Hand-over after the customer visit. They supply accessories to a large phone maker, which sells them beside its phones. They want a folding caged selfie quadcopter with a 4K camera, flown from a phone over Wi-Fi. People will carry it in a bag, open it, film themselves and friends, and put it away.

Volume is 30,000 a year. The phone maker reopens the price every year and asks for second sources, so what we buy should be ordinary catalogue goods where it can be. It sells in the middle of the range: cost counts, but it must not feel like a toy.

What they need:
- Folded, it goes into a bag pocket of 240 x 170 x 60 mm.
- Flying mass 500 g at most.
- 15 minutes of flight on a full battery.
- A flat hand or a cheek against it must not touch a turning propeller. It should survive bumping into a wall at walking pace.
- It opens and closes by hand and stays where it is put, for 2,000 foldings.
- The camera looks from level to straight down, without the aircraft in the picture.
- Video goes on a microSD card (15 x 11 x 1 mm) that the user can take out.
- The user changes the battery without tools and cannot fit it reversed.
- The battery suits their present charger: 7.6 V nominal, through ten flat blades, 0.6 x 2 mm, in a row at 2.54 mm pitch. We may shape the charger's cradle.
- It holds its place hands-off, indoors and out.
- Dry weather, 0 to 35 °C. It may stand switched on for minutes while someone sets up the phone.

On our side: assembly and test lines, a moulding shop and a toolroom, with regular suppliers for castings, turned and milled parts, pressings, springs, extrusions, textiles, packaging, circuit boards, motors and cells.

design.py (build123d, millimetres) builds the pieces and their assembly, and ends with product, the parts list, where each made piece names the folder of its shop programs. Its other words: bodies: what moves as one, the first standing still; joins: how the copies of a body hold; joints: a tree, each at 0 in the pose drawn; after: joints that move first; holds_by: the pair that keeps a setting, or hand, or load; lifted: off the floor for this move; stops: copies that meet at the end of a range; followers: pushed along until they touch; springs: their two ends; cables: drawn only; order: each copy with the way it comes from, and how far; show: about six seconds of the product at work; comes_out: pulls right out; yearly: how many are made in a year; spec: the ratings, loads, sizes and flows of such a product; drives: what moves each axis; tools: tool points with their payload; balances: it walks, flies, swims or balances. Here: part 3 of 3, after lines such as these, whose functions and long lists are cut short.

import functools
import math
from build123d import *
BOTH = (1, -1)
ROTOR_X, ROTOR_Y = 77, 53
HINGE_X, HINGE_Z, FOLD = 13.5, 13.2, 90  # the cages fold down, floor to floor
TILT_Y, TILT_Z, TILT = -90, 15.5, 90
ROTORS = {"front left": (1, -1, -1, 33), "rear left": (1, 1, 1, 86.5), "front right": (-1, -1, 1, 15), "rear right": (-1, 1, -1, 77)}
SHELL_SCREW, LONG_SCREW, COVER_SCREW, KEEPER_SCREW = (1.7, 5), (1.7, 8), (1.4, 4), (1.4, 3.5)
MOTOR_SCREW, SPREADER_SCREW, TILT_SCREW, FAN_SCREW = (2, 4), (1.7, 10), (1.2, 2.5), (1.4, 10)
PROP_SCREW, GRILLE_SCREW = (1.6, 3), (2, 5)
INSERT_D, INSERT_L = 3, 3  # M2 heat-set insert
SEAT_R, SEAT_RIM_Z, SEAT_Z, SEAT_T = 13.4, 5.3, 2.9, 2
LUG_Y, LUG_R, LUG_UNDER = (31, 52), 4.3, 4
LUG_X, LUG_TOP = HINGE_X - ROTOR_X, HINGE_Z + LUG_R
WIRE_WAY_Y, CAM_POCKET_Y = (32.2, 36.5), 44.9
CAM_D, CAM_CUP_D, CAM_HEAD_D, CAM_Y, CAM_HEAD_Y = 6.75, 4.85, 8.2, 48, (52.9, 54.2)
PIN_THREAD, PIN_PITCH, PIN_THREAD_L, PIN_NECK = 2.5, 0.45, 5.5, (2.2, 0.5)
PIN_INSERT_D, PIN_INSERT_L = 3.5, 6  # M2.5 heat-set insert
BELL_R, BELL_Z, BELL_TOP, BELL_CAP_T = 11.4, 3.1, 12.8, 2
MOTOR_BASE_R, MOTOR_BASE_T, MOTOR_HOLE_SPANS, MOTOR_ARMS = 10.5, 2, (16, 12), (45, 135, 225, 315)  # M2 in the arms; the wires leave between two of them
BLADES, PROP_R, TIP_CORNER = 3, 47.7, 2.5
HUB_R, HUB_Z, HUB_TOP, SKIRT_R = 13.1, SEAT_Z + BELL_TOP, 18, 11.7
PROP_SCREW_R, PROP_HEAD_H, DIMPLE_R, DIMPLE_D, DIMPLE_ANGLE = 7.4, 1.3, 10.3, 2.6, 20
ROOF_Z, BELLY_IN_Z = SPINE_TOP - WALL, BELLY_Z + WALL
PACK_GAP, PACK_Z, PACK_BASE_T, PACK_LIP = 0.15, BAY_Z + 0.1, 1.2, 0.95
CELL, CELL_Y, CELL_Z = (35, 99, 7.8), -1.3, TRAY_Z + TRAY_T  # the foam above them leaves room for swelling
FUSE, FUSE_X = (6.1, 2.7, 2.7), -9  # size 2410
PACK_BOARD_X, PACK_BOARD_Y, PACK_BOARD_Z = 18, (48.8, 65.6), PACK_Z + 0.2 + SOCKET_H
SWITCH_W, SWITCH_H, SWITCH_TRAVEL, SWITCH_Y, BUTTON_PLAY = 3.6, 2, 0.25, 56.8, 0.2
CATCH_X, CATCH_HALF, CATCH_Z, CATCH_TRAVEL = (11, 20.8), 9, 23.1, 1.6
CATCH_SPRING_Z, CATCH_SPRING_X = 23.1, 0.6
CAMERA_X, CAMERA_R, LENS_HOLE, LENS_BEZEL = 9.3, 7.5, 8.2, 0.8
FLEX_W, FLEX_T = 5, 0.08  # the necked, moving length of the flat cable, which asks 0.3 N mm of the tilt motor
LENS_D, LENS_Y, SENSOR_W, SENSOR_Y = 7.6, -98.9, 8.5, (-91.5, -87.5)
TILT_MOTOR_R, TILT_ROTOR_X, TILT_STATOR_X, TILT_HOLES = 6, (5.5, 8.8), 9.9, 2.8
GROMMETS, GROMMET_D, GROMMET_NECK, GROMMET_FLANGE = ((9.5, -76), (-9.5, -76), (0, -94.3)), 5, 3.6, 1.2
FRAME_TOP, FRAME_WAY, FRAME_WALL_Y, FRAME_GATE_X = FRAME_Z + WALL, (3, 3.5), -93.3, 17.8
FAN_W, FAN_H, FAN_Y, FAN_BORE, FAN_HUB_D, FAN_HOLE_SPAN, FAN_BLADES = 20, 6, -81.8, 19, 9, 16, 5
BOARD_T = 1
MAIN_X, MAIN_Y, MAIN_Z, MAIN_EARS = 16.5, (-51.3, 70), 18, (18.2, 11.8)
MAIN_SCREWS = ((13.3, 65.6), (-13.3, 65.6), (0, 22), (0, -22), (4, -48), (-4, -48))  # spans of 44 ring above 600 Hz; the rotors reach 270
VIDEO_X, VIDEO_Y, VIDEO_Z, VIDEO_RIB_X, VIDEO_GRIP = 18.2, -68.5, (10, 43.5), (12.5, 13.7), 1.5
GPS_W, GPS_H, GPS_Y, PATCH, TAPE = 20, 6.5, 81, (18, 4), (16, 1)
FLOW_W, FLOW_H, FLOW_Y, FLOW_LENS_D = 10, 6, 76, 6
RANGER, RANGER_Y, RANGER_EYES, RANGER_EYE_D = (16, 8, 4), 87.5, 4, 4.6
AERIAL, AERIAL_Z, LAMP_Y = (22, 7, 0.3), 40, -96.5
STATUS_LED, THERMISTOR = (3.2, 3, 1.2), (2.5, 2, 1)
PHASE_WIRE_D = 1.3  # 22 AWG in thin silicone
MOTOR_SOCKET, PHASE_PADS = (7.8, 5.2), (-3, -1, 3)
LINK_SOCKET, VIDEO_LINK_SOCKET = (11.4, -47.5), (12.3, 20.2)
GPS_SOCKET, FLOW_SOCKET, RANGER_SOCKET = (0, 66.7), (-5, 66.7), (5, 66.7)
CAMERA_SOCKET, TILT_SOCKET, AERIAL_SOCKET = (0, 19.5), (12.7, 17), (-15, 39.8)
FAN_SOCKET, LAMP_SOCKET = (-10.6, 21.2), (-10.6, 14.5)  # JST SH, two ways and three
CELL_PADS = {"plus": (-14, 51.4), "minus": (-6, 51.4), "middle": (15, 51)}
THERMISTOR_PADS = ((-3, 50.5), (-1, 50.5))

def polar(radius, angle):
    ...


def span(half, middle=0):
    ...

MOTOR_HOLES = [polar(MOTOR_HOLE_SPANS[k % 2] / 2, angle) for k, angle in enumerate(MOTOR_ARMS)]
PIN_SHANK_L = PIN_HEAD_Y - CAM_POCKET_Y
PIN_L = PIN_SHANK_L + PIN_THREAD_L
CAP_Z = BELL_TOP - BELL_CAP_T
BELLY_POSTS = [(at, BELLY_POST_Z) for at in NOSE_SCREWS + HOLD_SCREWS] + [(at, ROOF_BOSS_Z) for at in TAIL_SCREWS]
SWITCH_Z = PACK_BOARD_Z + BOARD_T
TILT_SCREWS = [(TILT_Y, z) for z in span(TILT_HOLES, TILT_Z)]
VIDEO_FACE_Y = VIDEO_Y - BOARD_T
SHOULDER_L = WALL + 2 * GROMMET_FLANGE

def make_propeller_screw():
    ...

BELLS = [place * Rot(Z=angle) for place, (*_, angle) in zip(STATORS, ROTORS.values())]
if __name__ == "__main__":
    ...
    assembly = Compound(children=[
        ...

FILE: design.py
        *[place * Pos(*polar(PROP_SCREW_R, 360 / BLADES * k), HUB_TOP - PROP_HEAD_H - SEAT_Z) * make_propeller_screw() for place in BELLS for k in range(BLADES)],  # Propeller screw
    ])


# Product

GREY, BLACK = "#575453 plastic", "#141416 plastic"
ABOVE, BELOW = [0, 0, 1], [0, 0, -1]
SIDES = {1: "left", -1: "right"}
PROPELLERS = ["Propeller CW-1", "Propeller CCW-1", "Propeller CCW-2", "Propeller CW-2"]
MOTOR = "brushless outrunner motor 1806, 2700 KV, 7.6 V 40 W, shaft 3"
TILT_MOTOR = "brushless gimbal motor 12 x 4.4, 7.6 V 1 W, with magnetic angle sensor"
CAMERA = f"camera module 13 MP 4K, 147 degree lens, MIPI, with a dynamic flat cable {FLEX_T} thick, {FLEX_W} wide, and an 18-way 0.5 pitch end"
FAN = "axial fan 20 x 20 x 6, 3.3 V 0.25 W, 2 m3/h"
SATELLITE = "GPS and GLONASS receiver with patch antenna 20 x 20, 3.3 V"
PLUG = "battery blade connector, male, 10 ways, 2.54 mm pitch, gold, 7 A a blade"
SOCKET = "battery blade connector, female, 10 ways, 2.54 mm pitch, 7 A a contact"
SWITCH = "tactile switch 3.6 x 3.6 x 2, surface mount, 1.6 N"


def copies(name, count, group=0):
    """The names of one group of so many copies."""
    return [f"{name}-{group * count + k + 1}" for k in range(count)]


def made(name, material, finish, **more):
    return {name: {"folder": name.lower().replace(" ", "_"), "material": material, "finish": finish, **more}}


def bought(name, what, material, finish, grams, **more):
    return {name: {"bought": what, "material": material, "finish": finish, "grams": grams, **more}}


def screws(standard, size, *names):
    return {name: {"bought": f"{standard}{size[0]}x{size[1]}", "finish": "blackened steel"} for name in names}


def tapped(d, pitch, start, end):
    return {"male": False, "d": d, "pitch": pitch, "from": list(start), "to": list(end)}


def put(names, way=None, travel=30, **more):
    return {"put": [names] if isinstance(names, str) else names, **({"from": way, "travel": travel} if way else {}), **more}


def motor_fixed(k):
    return [f"{name}-{k + 1}" for name in ("Motor base", "Motor stator", "Motor coils")] + copies("Motor bearing", 2, k)


def motor_turning(k):
    return [f"{name}-{k + 1}" for name in ("Motor bell", "Motor magnets", "Motor shaft", "Motor clip")]


def wing_copies(w):
    names = [f"{name}-{w + 1}" for name in ("Basket", "Grille", "Wire cover")] + copies("Cover screw", 3, w) + copies("Motor screw", 8, w)
    return names + [copy for name in ("Insert", "Grille screw", "Hinge pin", "Hinge insert", "Detent spring") for copy in copies(name, 2, w)] + motor_fixed(2 * w) + motor_fixed(2 * w + 1)


def wing_steps(w):
    steps = [put(f"Basket-{w + 1}"), put(copies("Insert", 2, w), ABOVE, 10), put(f"Hinge insert-{2 * w + 1}", [0, -1, 0], 20), put(f"Hinge insert-{2 * w + 2}", [0, 1, 0], 20)]
    for k in (2 * w, 2 * w + 1):
        steps += [put(motor_fixed(k) + motor_turning(k), ABOVE), put(copies("Motor screw", 4, k), BELOW, 10)]
    steps += [put(f"Wire cover-{w + 1}", ABOVE), put(copies("Cover screw", 3, w), ABOVE, 20)]
    for k in (2 * w, 2 * w + 1):
        steps += [put(PROPELLERS[k], ABOVE), put(copies("Propeller screw", BLADES, k), ABOVE, 10)]
    steps += [put(f"Grille-{w + 1}", ABOVE, 10), put(copies("Grille screw", 2, w), ABOVE, 10)]
    return steps


def hinge_steps(end):
    """At one end of both wings: springs and greased cams into the lugs, the yoke against them, and the pins through all three."""
    numbers = [k + 1 for k, rotor in enumerate(ROTORS.values()) if rotor[1] == end]
    springs, cams, pins = ([f"{name}-{n}" for n in numbers] for name in ("Detent spring", "Detent cam", "Hinge pin"))
    return [put(names, [0, end, 0]) for names in (springs, cams, f"Hinge yoke-{1 if end > 0 else 2}", pins)]


def cable(d, colour, through):
    """At each point the cable runs midway between the legs that meet there."""
    points = [Vector(at) for _, at in through]
    legs = [(b - a).normalized() for a, b in zip(points, points[1:])]
    ways = [before + after for before, after in zip(legs[:1] + legs, legs + legs[-1:])]
    return {"d": d, "finish": f"{colour} plastic", "through": [[body, list(at), list(way.normalized())] for (body, at), way in zip(through, ways)]}


def lead(d, colour, body, *points):
    return cable(d, colour, [[body, at] for at in points])


def phase_wires(side, end):
    """Three wires out through a gap in a motor's base, along the bar, under the cover and through the lug, which they leave on the hinge line"""
    wires = []
    for k, colour, socket_pad in zip((-1, 0, 1), ("red", "black", "white"), PHASE_PADS):
        u = PHASE_WIRE_D * k
        z, y = 3.15 + u, sum(WIRE_WAY_Y) / 2 + u
        way = [(u, ROTOR_Y - MOTOR_BASE_R + 3.5, SEAT_Z + 1.7), (u, ROTOR_Y - MOTOR_BASE_R, SEAT_Z + 0.9), (0.95 * u, ROTOR_Y - SEAT_R - 2, 3.8), (0, 30, z + 0.1), (0, 26, z), (0, 10, z), (-0.8, 6, z), (-3.6, 2.8, z), (-8, 1.6, z),
               (-15, 2.6, z), (-28, 8.6, z), (-38, 17, z), (-41, 21, z), (-43.5, 25, z + 0.1), (-46.2, y - 4.2, 3.3 + u / 2), (-48.8, y - 1.6, 3.6), (-52, y - 0.3, 4.8), (-54.6, y, 7.1),
               (-56.7, y, 9.7 + 0.3 * u), (-59.7, y - 0.4, 12 + 0.6 * u), (LUG_X + 1.3, 32.4 + 0.8 * u, HINGE_Z - 0.1 + 0.8 * u), (LUG_X - 1, 29 + 0.3 * u, HINGE_Z + 0.3 + u)]
        through = [[f"{SIDES[side]} wing", [side * (ROTOR_X + x), end * y, z]] for x, y, z in way]
        plug = side * (MOTOR_SOCKET[0] + socket_pad)
        through += [["spine", [side * (HINGE_X - 3.3 + u), end * 21.5, HINGE_Z + 1 + u / 2]], ["spine", [plug, end * 14, MAIN_Z - 1.4]], ["spine", [plug, end * (MOTOR_SOCKET[1] + 3.5), MAIN_Z - 1]]]
        wires.append(cable(PHASE_WIRE_D, colour, through))
    return wires


CAMERA_LOOP = ((-80.3, 18), (-79.8, 22), (-77.5, 24), (-75.4, 22), (-75.2, 13), (-72.8, 10.4), (-70.5, 13))  # about 27 long, of which the tilt takes 5

def spine_leads():
    """From the boards' sockets to camera, tilt motor, fan, lamp, aerial and sensors
    The link and the belly's two leads go into the main board before it is fitted, and have a loop: their other ends are plugged in from below."""
    face_y, over, under = VIDEO_FACE_Y, MAIN_Z + BOARD_T + 1.5, MAIN_Z - 1.5
    leads = [cable(FLEX_T, "#b8741a", [["camera", (0, SENSOR_Y[1], TILT_Z)], ["camera", (0, TILT_Y + CAMERA_R + 0.5, TILT_Z)], *[["spine", (0, y, z)] for y, z in CAMERA_LOOP],
                                       ["spine", (0, face_y - 1, CAMERA_SOCKET[1] - 3)]]),
             lead(0.8, "grey", "spine", (-10, FRAME_WALL_Y - 0.7, AERIAL_Z), (-12.4, -92.6, AERIAL_Z + 0.8), (-13.6, -88, 42.5), (-17.2, -81, 43.5), (-16.6, -74, 44), (-15.4, -71.2, 42.8),
                  (AERIAL_SOCKET[0], face_y - 1.2, AERIAL_SOCKET[1])),
             lead(1.1, "black", "spine", (0, GPS_SOCKET[1] + 2.5, over), (0, 76, over + 2.5), (0, GPS_Y - 2, 30), (0, GPS_Y - 2, ROOF_Z - TAPE[1] - GPS_H)),
             lead(1.1, "black", "spine", (FLOW_SOCKET[0], FLOW_SOCKET[1] + 2.5, under), (-5.4, 73.5, under + 2.5), (-7, 75.5, 26), (-7, 78.5, 30.5), (-7, 83.5, 30.5), (-6, 86, 26), (-3.5, 83, 19), (-2, FLOW_Y + 4, BELLY_IN_Z + FLOW_H)),
             lead(1.1, "black", "spine", (RANGER_SOCKET[0], RANGER_SOCKET[1] + 2.5, under), (5.4, 73.5, under + 2.5), (7, 75.5, 26), (7, 79, 30.5), (7, 84, 30.5), (6, 87.5, 25), (5, RANGER_Y, BELLY_IN_Z + RANGER[2]))]
    for k, colour in zip(BOTH, ("black", "red")):  # plus is pin 1, the lowest of each socket
        u = 0.3 * k
        lamp = ((-STATUS_LED[0] / 2, LAMP_Y + 0.8 * k, 34.8), (-7, -95.4, 35.1 + u), (-12.2, -92.8, 35.4 + u), (-11.4, -86, 36 + u), (-10.85, -80, 36.4 + u), (-10.6, -75.5, 37 + u), (-11.6, -72.2, 37 + u))
        fan = ((-FAN_W / 2, FAN_Y + 3, 39 + 0.8 * k), (-10.6, -75.5, 39 + u), (-11.6, -72.2, 38.8 + u))
        for start, x, (socket_x, z), pin in ((lamp, -16, LAMP_SOCKET, k), (fan, -17.2, FAN_SOCKET, 0.5 * k)):
            leads.append(lead(0.5, colour, "spine", *start, (x + 1.2, -71.3 + u, start[-1][2] - 0.3), (x, -71.3 + u, 34), (x, -72 + u, 29), (x + 2, -77.5, z + 3 + u), (socket_x - 1, -78, z + pin),
                              (socket_x, face_y - 5.5, z + pin), (socket_x, face_y - 2.5, z + pin)))
    for k, (colour, pin) in enumerate((("red", 1), ("black", 2), ("white", 3), ("grey", 5))):  # the phases; the sensor lead's three cores take pins 4 to 6
        x, z = TILT_SOCKET[0] + 3.5 - pin, TILT_Z + 0.6 * (k - 1.5)
        leads.append(lead(0.5, colour, "spine", (TILT_STATOR_X - 0.4, TILT_Y + TILT_MOTOR_R - 0.4, z), (10.2, -82, z - 0.5), (11.5, -80, z - 2.5), (x + 0.8, -78.5, z - 0.8), (x, face_y - 6.5, TILT_SOCKET[1]),
                          (x, face_y - 2.5, TILT_SOCKET[1])))
    for k, colour in enumerate(("red", "black", "white", "yellow", "green", "blue")):
        x, to_x, mouth = LINK_SOCKET[0] + k - 2.5, VIDEO_LINK_SOCKET[0] + k - 2.5, VIDEO_LINK_SOCKET[1] - 2.5
        leads.append(lead(0.6, colour, "spine", (x, LINK_SOCKET[1] - 2.5, over), (x + 0.3, -53, over), (to_x, -59, over), (to_x, -62, 18), (to_x, -62.4, 13), (to_x, -64.7, 10.8), (to_x, VIDEO_Y + 1.5, 13.2),
                          (to_x, VIDEO_Y + 1.5, mouth)))
    return leads


def battery_leads():
    """The cells' tabs in series, the fuse in the plus lead, the tap between them, and the thermistor's pair"""
    end, pad_z = CELL_Y + CELL[1] / 2, PACK_BOARD_Z - 0.15
    lower, upper = (CELL_Z + (k + 0.5) * CELL[2] for k in range(2))
    plus, minus, middle = CELL_PADS.values()
    fuse_out, fuse_in = span(FUSE[0] / 2, FUSE_X)
    leads = [lead(0.2, "red", "battery", (fuse_in + 2.5, end - 1.4, upper), (fuse_in + 1.5, end - 1.4, upper + 1), (fuse_in, end - 1.4, upper + 1.3)),
             lead(0.2, "red", "battery", (fuse_out, end - 1.4, upper + 1.3), (plus[0] + 0.5, end - 0.4, upper + 1), (plus[0], end + 0.45, upper - 1), (plus[0], end + 0.45, pad_z + 0.6),
                  (plus[0], end + 1.4, pad_z - 0.3), (*plus, pad_z)),
             lead(0.2, "black", "battery", (minus[0], end, lower - 0.4), (minus[0], end + 1.6, lower), (*minus, pad_z)),
             lead(0.2, "grey", "battery", (middle[0] - 3, end - 1.5, lower), (middle[0] - 3, end - 1.5, CELL_Z + CELL[2])),
             lead(0.5, "white", "battery", (middle[0], end - 1.5, lower + 0.2), (middle[0], end + 1, lower + 0.3), (*middle, pad_z))]
    return leads + [lead(0.4, "black", "battery", (x / 2, end - 0.6, upper + 0.5), (x, end + 1.5, upper - 0.6), (x, y, upper - 3.5), (x, y, SWITCH_Z)) for x, y in THERMISTOR_PADS]


product = {
    "name": "Folding caged selfie quadcopter",
    "yearly": 30000,
    "pieces": {
        **made("Spine shell", "ABS", GREY), **made("Belly", "ABS", GREY), **made("Nose light", "PC", "#d5dcf5 plastic"),
        **made("Basket", "ABS", GREY), **made("Grille", "ABS", GREY), **made("Wire cover", "ABS", "#222326 plastic"),
        **made("Propeller CCW", "PA6-GF30", BLACK), **made("Propeller CW", "PA6-GF30", BLACK),
        **made("Hinge yoke", "PA6-GF30", BLACK), **made("Detent cam", "acetal (POM)", "white plastic"),
        **made("Hinge pin", "stainless steel 304", "stainless steel", threads=[{"male": True, "d": PIN_THREAD, "pitch": PIN_PITCH, "from": [0, 0, PIN_SHANK_L], "to": [0, 0, PIN_L]}]),
        **made("Detent spring", "spring steel", "steel"),
        **made("Battery case", "PC-ABS V0", GREY), **made("Battery base", "PC-ABS V0", GREY), **made("Battery button", "PC", "#d5dcf5 plastic"),
        **made("Battery catch", "ABS", GREY), **made("Catch spring", "stainless steel 304", "stainless steel"), **made("Catch keeper", "stainless steel 304", "stainless steel"),
        **made("Cell foam", "foam", "black foam"), **made("Cell tray", "PC", BLACK), **made("Satellite tape", "foam", "black foam"),
        **made("Camera half left", "ABS", GREY), **made("Camera half right", "ABS", GREY), **made("Tilt bracket", "PA6-GF30", BLACK),
        **made("Pivot pin", "stainless steel 304", "stainless steel"), **made("Nose frame", "PC-ABS", BLACK),
        **made("Main board", "FR4", "green"), **made("Video board", "FR4", "green"), **made("Battery board", "FR4", "green"),
        **made("Heat spreader", "aluminium 6063-T6", "aluminium"),
        **bought("Motor base", MOTOR, "aluminium 7075", "black anodised", 1.8, threads=[tapped(MOTOR_SCREW[0], 0.4, (*at, 0), (*at, MOTOR_BASE_T)) for at in MOTOR_HOLES]),
        **bought("Motor stator", MOTOR, "silicon steel", "dark grey paint", 4.2), **bought("Motor coils", MOTOR, "copper", "copper", 3.2),
        **bought("Motor bearing", MOTOR, "bearing steel", "steel", 0.3),
        **bought("Motor bell", MOTOR, "aluminium and steel", "black anodised", 4.6,
                 threads=[tapped(PROP_SCREW[0], 0.35, (*polar(PROP_SCREW_R, 360 / BLADES * k), BELL_TOP), (*polar(PROP_SCREW_R, 360 / BLADES * k), CAP_Z)) for k in range(BLADES)]),
        **bought("Motor magnets", MOTOR, "neodymium", "nickel", 2.7), **bought("Motor shaft", MOTOR, "stainless steel", "stainless steel", 0.9),
        **bought("Motor clip", MOTOR, "spring steel", "steel", 0.05),
        **bought("Tilt rotor", TILT_MOTOR, "steel", "blackened steel", 1.3),
        **bought("Tilt stator", TILT_MOTOR, "copper on silicon steel", "copper", 1.5, threads=[tapped(TILT_SCREW[0], 0.25, (TILT_STATOR_X, *at), (TILT_STATOR_X - 2, *at)) for at in TILT_SCREWS]),
        **bought("Camera module", CAMERA, "plastic and silicon", BLACK, 1.4), **bought("Camera lens", CAMERA, "glass", "#3a2412 plastic", 0.1),
        **bought("Cell", "lithium polymer pouch cell 783599, 3.8 V, 2900 mAh, 10C, with tabs", "lithium polymer", "aluminium", 57),
        **bought("Cell fuse", "fuse 30 A 32 V, size 2410, with nickel straps", "ceramic", "white plastic", 0.2),
        **bought("Thermistor", "NTC thermistor 10k, epoxy bead on leads", "ceramic", BLACK, 0.05),
        **bought("Satellite patch", SATELLITE, "ceramic", "#c9a98a plastic", 5.5), **bought("Satellite receiver", SATELLITE, "FR4 and steel", "steel", 2),
        **bought("Flow camera", "optical flow camera module 10 x 10, 3.3 V", "plastic and silicon", BLACK, 1),
        **bought("Height sensor", "infrared time-of-flight range sensor module 16 x 8, 3.3 V", "plastic and silicon", BLACK, 0.8),
        **bought("Aerial", "flexible Wi-Fi antenna 2.4 GHz 22 x 7, self-adhesive, with U.FL lead", "polyimide", BLACK, 0.3),
        **bought("Status lamp", "LED on lead, blue, 3 V 10 mA", "plastic", "white plastic", 0.1),
        **bought("Video processor", "4K video processor module with its memory, flash, clock and core regulators, LGA 64, 18 x 18, 3.3 V 1.7 W", "silicon", BLACK, 1.5),
        **bought("Fan frame", FAN, "pbt, glass-filled", BLACK, 1.5), **bought("Fan rotor", FAN, "pbt, glass-filled, on a steel ring magnet", BLACK, 0.9),
        **bought("Thermal pad", "thermal pad 16 x 16 x 1, 3 W/mK", "silicone", "#7fb4d8 rubber", 0.6),
        **bought("Contact bar", PLUG, "nylon", BLACK, 0.6), **bought("Contact blades", PLUG, "brass", "gold", 1.4),
        **bought("Battery socket", SOCKET, "nylon", BLACK, 0.5), **bought("Socket forks", SOCKET, "phosphor bronze", "gold", 0.9),
        **bought("Power switch", SWITCH, "nylon and steel", "steel", 0.04), **bought("Switch plunger", SWITCH, "nylon", BLACK, 0.01),
        **bought("Grommet", "silicone damping grommet 5 x 4 for a 3.6 hole", "silicone", "#2f8fd0 rubber", 0.06),
        **bought("Camera screw", "shoulder tapping screw 1.7 x 8, shoulder 2.4 x 3.6, head 4.6, cross recess", "steel", "blackened steel", 0.25,
                 threads=[{"male": True, "d": LONG_SCREW[0], "pitch": -0.75, "from": [0, 0, -SHOULDER_L], "to": [0, 0, -LONG_SCREW[1]]}]),
        **bought("Motor screw", "wafer-head screw M2 x 4, head 5 x 0.7, cross recess, with nylon patch", "steel", "blackened steel", 0.17,
                 threads=[{"male": True, "d": MOTOR_SCREW[0], "pitch": 0.4, "from": [0, 0, 0], "to": [0, 0, -MOTOR_SCREW[1]]}]),
        **bought("Tilt screw", "miniature screw M1.2 x 2.5, head 1.8, cross recess", "stainless steel 304", "stainless steel", 0.03,
                 threads=[{"male": True, "d": TILT_SCREW[0], "pitch": 0.25, "from": [0, 0, 0], "to": [0, 0, -TILT_SCREW[1]]}]),
        **screws("TAPPING ", SHELL_SCREW, "Belly screw", "Board screw", "Battery screw", "Frame screw"), **screws("TAPPING ", LONG_SCREW, "Yoke screw"),
        **screws("TAPPING ", COVER_SCREW, "Cover screw"), **screws("TAPPING ", KEEPER_SCREW, "Keeper screw"), **screws("ISO4762 M", GRILLE_SCREW, "Grille screw"),
        **screws("TAPPING ", SPREADER_SCREW, "Spreader screw"), **screws("TAPPING ", FAN_SCREW, "Fan screw"), **screws("ISO7045 M", PROP_SCREW, "Propeller screw"),
        "Insert": {"bought": f"INSERT M2x{INSERT_L}"}, "Hinge insert": {"bought": f"INSERT M{PIN_THREAD}x{PIN_INSERT_L}"},
    },
    "bodies": {
        "spine": ["Spine shell-1"],
        **{f"{name} wing": wing_copies(w) for w, name in enumerate(SIDES.values())},
        **{f"{name} rotor": motor_turning(k) + [PROPELLERS[k]] + copies("Propeller screw", BLADES, k) for k, name in enumerate(ROTORS)},
        **{f"{name} cam": [f"Detent cam-{k + 1}"] for k, name in enumerate(ROTORS)},
        "camera": ["Camera half left-1", "Camera half right-1", "Camera module-1", "Camera lens-1", "Tilt rotor-1"],
        **{f"{name} catch": [f"Battery catch-{w + 1}"] for w, name in enumerate(SIDES.values())},
        "battery": ["Battery case-1", "Battery base-1", "Battery board-1", "Battery socket-1", "Socket forks-1", "Power switch-1", "Thermistor-1", "Cell fuse-1", "Cell tray-1", *copies("Cell", 2), *copies("Cell foam", 2), *copies("Battery screw", 2)],
        "button": ["Battery button-1", "Switch plunger-1"],
        "fan": ["Fan rotor-1"],
    },
    # Machine screws and hinge pins are locked by a dry nylon patch, never by a liquid, which cracks ABS; the detents run in silicone grease. Neither is drawn
    "joins": [
        ["Nose light-1", "Spine shell-1", "glue"], ["Status lamp-1", "Nose frame-1", "glue"], ["Flow camera-1", "Belly-1", "glue"], ["Height sensor-1", "Belly-1", "glue"],
        ["Camera module-1", "Camera half left-1", "glue"], ["Camera half left-1", "Camera half right-1", "glue"], ["Tilt rotor-1", "Camera half left-1", "glue"],
        ["Camera lens-1", "Camera module-1", "glue"],  # screwed in, focused and glued by the module's maker
        # These stick by their own adhesive face or by tape, not by glue that is applied
        ["Aerial-1", "Nose frame-1", "glue"], ["Satellite tape-1", "Spine shell-1", "glue"], ["Satellite patch-1", "Satellite tape-1", "glue"], ["Thermal pad-1", "Heat spreader-1", "glue"],
        *[[name, "Cell-2", "glue"] for name in ("Cell-1", "Thermistor-1", "Cell fuse-1")], *[[foam, "Cell-2", "glue"] for foam in copies("Cell foam", 2)],
        ["Cell tray-1", "Cell-1", "glue"], ["Cell tray-1", "Battery base-1", "glue"],
        ["Contact blades-1", "Main board-1", "solder"], ["Video processor-1", "Video board-1", "solder"], ["Socket forks-1", "Battery board-1", "solder"], ["Power switch-1", "Battery board-1", "solder"],
        ["Battery base-1", "Battery case-1", "weld"],  # ultrasonic; the ridge that melts into the seam is not drawn
        ["Pivot pin-1", "Tilt bracket-1", "press"],  # by a knurl, which is rolled but not drawn
        *[[f"{name}-{k + 1}", f"Basket-{k // 2 + 1}", "press"] for name in ("Insert", "Hinge insert") for k in range(4)],  # melted in with a hot tip
        *[[f"Grille-{w + 1}", f"Basket-{w + 1}", "snap"] for w in range(2)],
    ],
    "joints": [
        *[{"name": f"{name} fold", "type": "hinge", "on": "spine", "moves": f"{name} wing", "at": [side * HINGE_X, 0, HINGE_Z], "axis": [0, side, 0], "range": [0, FOLD],
           "lifted": True, "holds_by": [f"Detent cam-{2 * w + 2}", "Hinge yoke-1"]} for w, (side, name) in enumerate(SIDES.items())],
        *[{"name": name, "type": "hinge", "on": f"{SIDES[side]} wing", "moves": f"{name} rotor", "at": [side * ROTOR_X, end * ROTOR_Y, HUB_Z], "axis": [0, 0, hand]}
          for name, (side, end, hand, _) in ROTORS.items()],
        *[{"name": f"{name} detent", "type": "slide", "on": f"{SIDES[side]} wing", "moves": f"{name} cam", "at": [side * HINGE_X, end * CAM_Y, HINGE_Z], "axis": [0, -end, 0],
           "range": [0, CAM_HEAD_Y[0] - LUG_Y[1]]} for name, (side, end, _, _) in ROTORS.items()],
        {"name": "tilt", "type": "hinge", "on": "spine", "moves": "camera", "at": [0, TILT_Y, TILT_Z], "axis": [1, 0, 0], "range": [0, TILT]},
        *[{"name": f"{name} release", "type": "slide", "on": "spine", "moves": f"{name} catch", "at": [side * CATCH_X[0], 0, CATCH_SPRING_Z], "axis": [-side, 0, 0], "range": [0, CATCH_TRAVEL]}
          for side, name in SIDES.items()],
        {"name": "battery lift", "type": "slide", "on": "spine", "moves": "battery", "at": [0, 0, PACK_Z], "axis": ABOVE, "range": [0, 30], "comes_out": True,
         "holds_by": ["Battery catch-1", "Battery base-1"], "after": {f"{name} release": CATCH_TRAVEL for name in SIDES.values()}},
        {"name": "power", "type": "slide", "on": "battery", "moves": "button", "at": [0, SWITCH_Y, SWITCH_Z], "axis": BELOW, "range": [0, SWITCH_TRAVEL], "holds_by": ["Switch plunger-1", "Power switch-1"]},
        {"name": "cooling", "type": "hinge", "on": "spine", "moves": "fan", "at": [0, FAN_Y, FRAME_TOP], "axis": ABOVE},
    ],
    "stops": [
        *[{"joint": f"{name} fold", "at": at, "between": [f"Basket-{w + 1}", stop]} for w, name in enumerate(SIDES.values()) for at, stop in ((0, "Spine shell-1"), (FOLD, "Hinge yoke-1"))],
        *[{"joint": f"{name} release", "at": at, "between": [f"Battery catch-{w + 1}", stop]} for w, name in enumerate(SIDES.values()) for at, stop in ((0, "Spine shell-1"), (CATCH_TRAVEL, "Catch keeper-1"))],
    ],
    "followers": [{"joint": f"{name} detent", "between": [f"Detent cam-{k + 1}", f"Hinge yoke-{1 if end > 0 else 2}"], "toward": -1} for k, (name, (_, end, _, _)) in enumerate(ROTORS.items())],
    "springs": [
        *[{"copy": f"Detent spring-{k + 1}", "from": [f"{SIDES[side]} wing", [side * HINGE_X, end * CAM_POCKET_Y, HINGE_Z]], "to": [f"{name} cam", [side * HINGE_X, end * CAM_HEAD_Y[0], HINGE_Z]]}
          for k, (name, (side, end, _, _)) in enumerate(ROTORS.items())],
        *[{"copy": f"Catch spring-{w + 1}", "from": ["spine", [side * CATCH_SPRING_X, 0, CATCH_SPRING_Z]], "to": [f"{name} catch", [side * CATCH_X[0], 0, CATCH_SPRING_Z]]}
          for w, (side, name) in enumerate(SIDES.items())],
    ],
    # At 2700 rpm a volt a motor gives 0.0035 N m an ampere: 0.019 at its rated 40 W, 0.034 at its controller's 10 A while it spins up.
    # A propeller lifts 1 N at 12,500 rpm and 21 W, which is hover, and 1.5 N at 15,400 rpm and 40 W.
    "drives": [
        *[{"joint": name, "by": [f"Motor base-{k + 1}", f"Motor bell-{k + 1}"], "rated": 0.019, "peak": 0.034, "speed": 96000, "brake": False} for k, name in enumerate(ROTORS)],
        {"joint": "tilt", "by": ["Tilt stator-1", "Tilt rotor-1"], "rated": 0.001, "peak": 0.002, "speed": 120, "brake": False},
    ],
    "tools": [{"on": "Camera lens-1", "at": [0, LENS_Y, TILT_Z], "payload_kg": 0}],
    "balances": True,  # it flies
    # Rails
    #   7.6 V, 24 A peak: two cells in series, through a 30 A fuse, the battery board's shunt and two transistors and four contact blades a pole, to the main board's planes.
    #     The cell monitor opens the transistors at 28 A for a second, at 80 A at once, and on any cell's voltage or temperature; it balances the cells. The fuse only backs it up.
    #   7.6 V, 0.75 A: main board to video board, by the six-wire link, which also carries their serial line and the compass's I2C.
    #   3.3 V, 1 A: a step-down on the main board, for flight controller, speed controllers and sensors.
    #   3.3 V, 2 A: a step-down on the video board; processor, Wi-Fi, card, camera, fan and lamp take 1.2 A.
    # Loads and inputs
    #   Rotor motors: a 10 A controller each on the main board, of three P over N half bridges and a shunt; three 22 AWG wires through the hinge to a Pico-Lock socket.
    #     By its shunt each controller chops the winding's current at 10 A, for a quarter second at most, and then at 6 A, which is 4.9 A r.m.s. in a wire and its 6.5 A contact.
    #     It never takes more than a mean of 5.75 A from the rail: at 10 A the rotor is slow and the duty under a half.
    #   Tilt motor and its angle sensor: STSPIN233 on the video board; three wires and a sensor lead. Camera: the video processor, by four MIPI lanes; a flat cable with a loop behind the tilt axis.
    #   Satellite receiver (USART1), video link (USART2), flow camera (USART6), height sensor (I2C1): the flight controller; a lead each to a JST SH socket.
    #   Compass (I2C1): a chip in the video board's lower corner, 130 from the battery's contacts. Battery's gauge (I2C2): the two middle blades.
    #   Status lamp and aerial: the Wi-Fi controller; a pair of wires and a coaxial lead. Fan: the video board's 3.3 V; a pair of wires. Thermistor: the cell monitor; a pair of wires.
    #   Power button: on the battery board, whose controller has the monitor open or close the transistors, and so cuts all drives. Switched off, the battery takes under 10 uA.
    # A cable of several cores is one line, a flat cable or tab has its thickness, and the plugs at their ends are not drawn
    "cables": [
        *[wire for side, end, _, _ in ROTORS.values() for wire in phase_wires(side, end)],
        *spine_leads(), *battery_leads(),
    ],
    "order": [
        put("Spine shell-1"),
        put("Nose light-1", ABOVE, 15),
        put("Satellite tape-1", BELOW, 45), put(["Satellite patch-1", "Satellite receiver-1"], BELOW, 45),
        *[put(f"Battery catch-{w + 1}", path=[[-2.3 * side, 0, 0], [0, 0, -25]]) for w, side in enumerate(SIDES)],
        put(copies("Catch spring", 2), BELOW), put("Catch keeper-1", BELOW), put(copies("Keeper screw", 2), BELOW),
        {"group": "main board", "steps": [put("Main board-1"), put(["Contact bar-1", "Contact blades-1"], ABOVE, 10)]},
        put("@main board", BELOW), put(copies("Board screw", len(MAIN_SCREWS)), BELOW),
        {"group": "spreader", "steps": [put("Heat spreader-1"), put("Thermal pad-1", [0, -1, 0], 10)]},
        {"group": "video board", "steps": [put("Video board-1"), put("Video processor-1", [0, 1, 0], 10)]},
        {"group": "carrier", "steps": [put("Camera half left-1"), put(["Camera module-1", "Camera lens-1"], [-1, 0, 0], 15), put("Camera half right-1", [-1, 0, 0], 15),
                                       put(["Tilt rotor-1", "Tilt stator-1"], [1, 0, 0], 10)]},
        {"group": "bracket", "steps": [put("Tilt bracket-1"), put(copies("Grommet", len(GROMMETS)), ABOVE, 10)]},
        # All leads of the nose are plugged in on the bench, the flat cable before the board is screwed on.
        {"group": "nose", "steps": [put("Nose frame-1"), put(["Fan frame-1", "Fan rotor-1"], ABOVE, 15), put(copies("Fan screw", 2), ABOVE, 15), put("Status lamp-1", ABOVE, 15), put("Aerial-1", [0, -1, 0], 10),
                                    put("@bracket", BELOW), put(copies("Camera screw", len(GROMMETS)), BELOW), put("@carrier", BELOW, 20), put(copies("Tilt screw", 2), [1, 0, 0], 10),
                                    put("Pivot pin-1", [-1, 0, 0], 10), put("@video board", [0, 1, 0], 10), put("@spreader", [0, 1, 0], 10), put(copies("Spreader screw", 2), [0, 1, 0], 15)]},
        put("@nose", BELOW, 45), put(copies("Frame screw", 2), BELOW, 45),
        *[{"group": f"{name} wing", "steps": wing_steps(w)} for w, name in enumerate(SIDES.values())],
        {"group": "wings", "steps": [put("@left wing"), put("@right wing", [-1, 0, 0]), *hinge_steps(1), *hinge_steps(-1)]},
        put("@wings", BELOW), put(copies("Yoke screw", 4), BELOW),
        {"group": "belly", "steps": [put("Belly-1"), put(["Flow camera-1", "Height sensor-1"], ABOVE, 15)]},
        put("@belly", BELOW, 40), put(copies("Belly screw", len(BELLY_POSTS)), BELOW, 40),
        {"group": "battery board", "steps": [put("Battery board-1"), put(["Battery socket-1", "Socket forks-1"], BELOW, 10), put(["Power switch-1", "Switch plunger-1"], ABOVE, 10)]},
        {"group": "cells", "steps": [put("Cell tray-1"), put("Cell-1", ABOVE, 10), put("Cell-2", ABOVE, 10), put(["Thermistor-1", "Cell fuse-1", *copies("Cell foam", 2)], ABOVE, 10)]},
        # Cells and board are soldered together on the bench, and go into the case as one.
        {"group": "battery", "steps": [put("Battery case-1"), put("Battery button-1", BELOW), put(["@battery board", "@cells"], BELOW), put(copies("Battery screw", 2), BELOW), put("Battery base-1", BELOW)]},
        put("@battery", ABOVE, aside={f"Battery catch-{w + 1}": [-side * CATCH_TRAVEL, 0, 0] for w, side in enumerate(SIDES)}),
    ],
    "show": [
        {"move": {f"{name} fold": FOLD for name in SIDES.values()}, "seconds": 1.2},
        {"move": {f"{name} fold": 0 for name in SIDES.values()}, "seconds": 1.2},
        {"light": True, "seconds": 0.4},
        {"move": {**{name: 1440 for name in ROTORS}, "tilt": TILT}, "seconds": 1.8, "steady": True},
        {"move": {**{name: 2880 for name in ROTORS}, "tilt": 0}, "seconds": 1.8, "steady": True},
    ],
    "spec": {"size": [263, 215, 48], "grams": 410, "volts": 7.6, "watts": 88, "run_hours": 0.25},
}
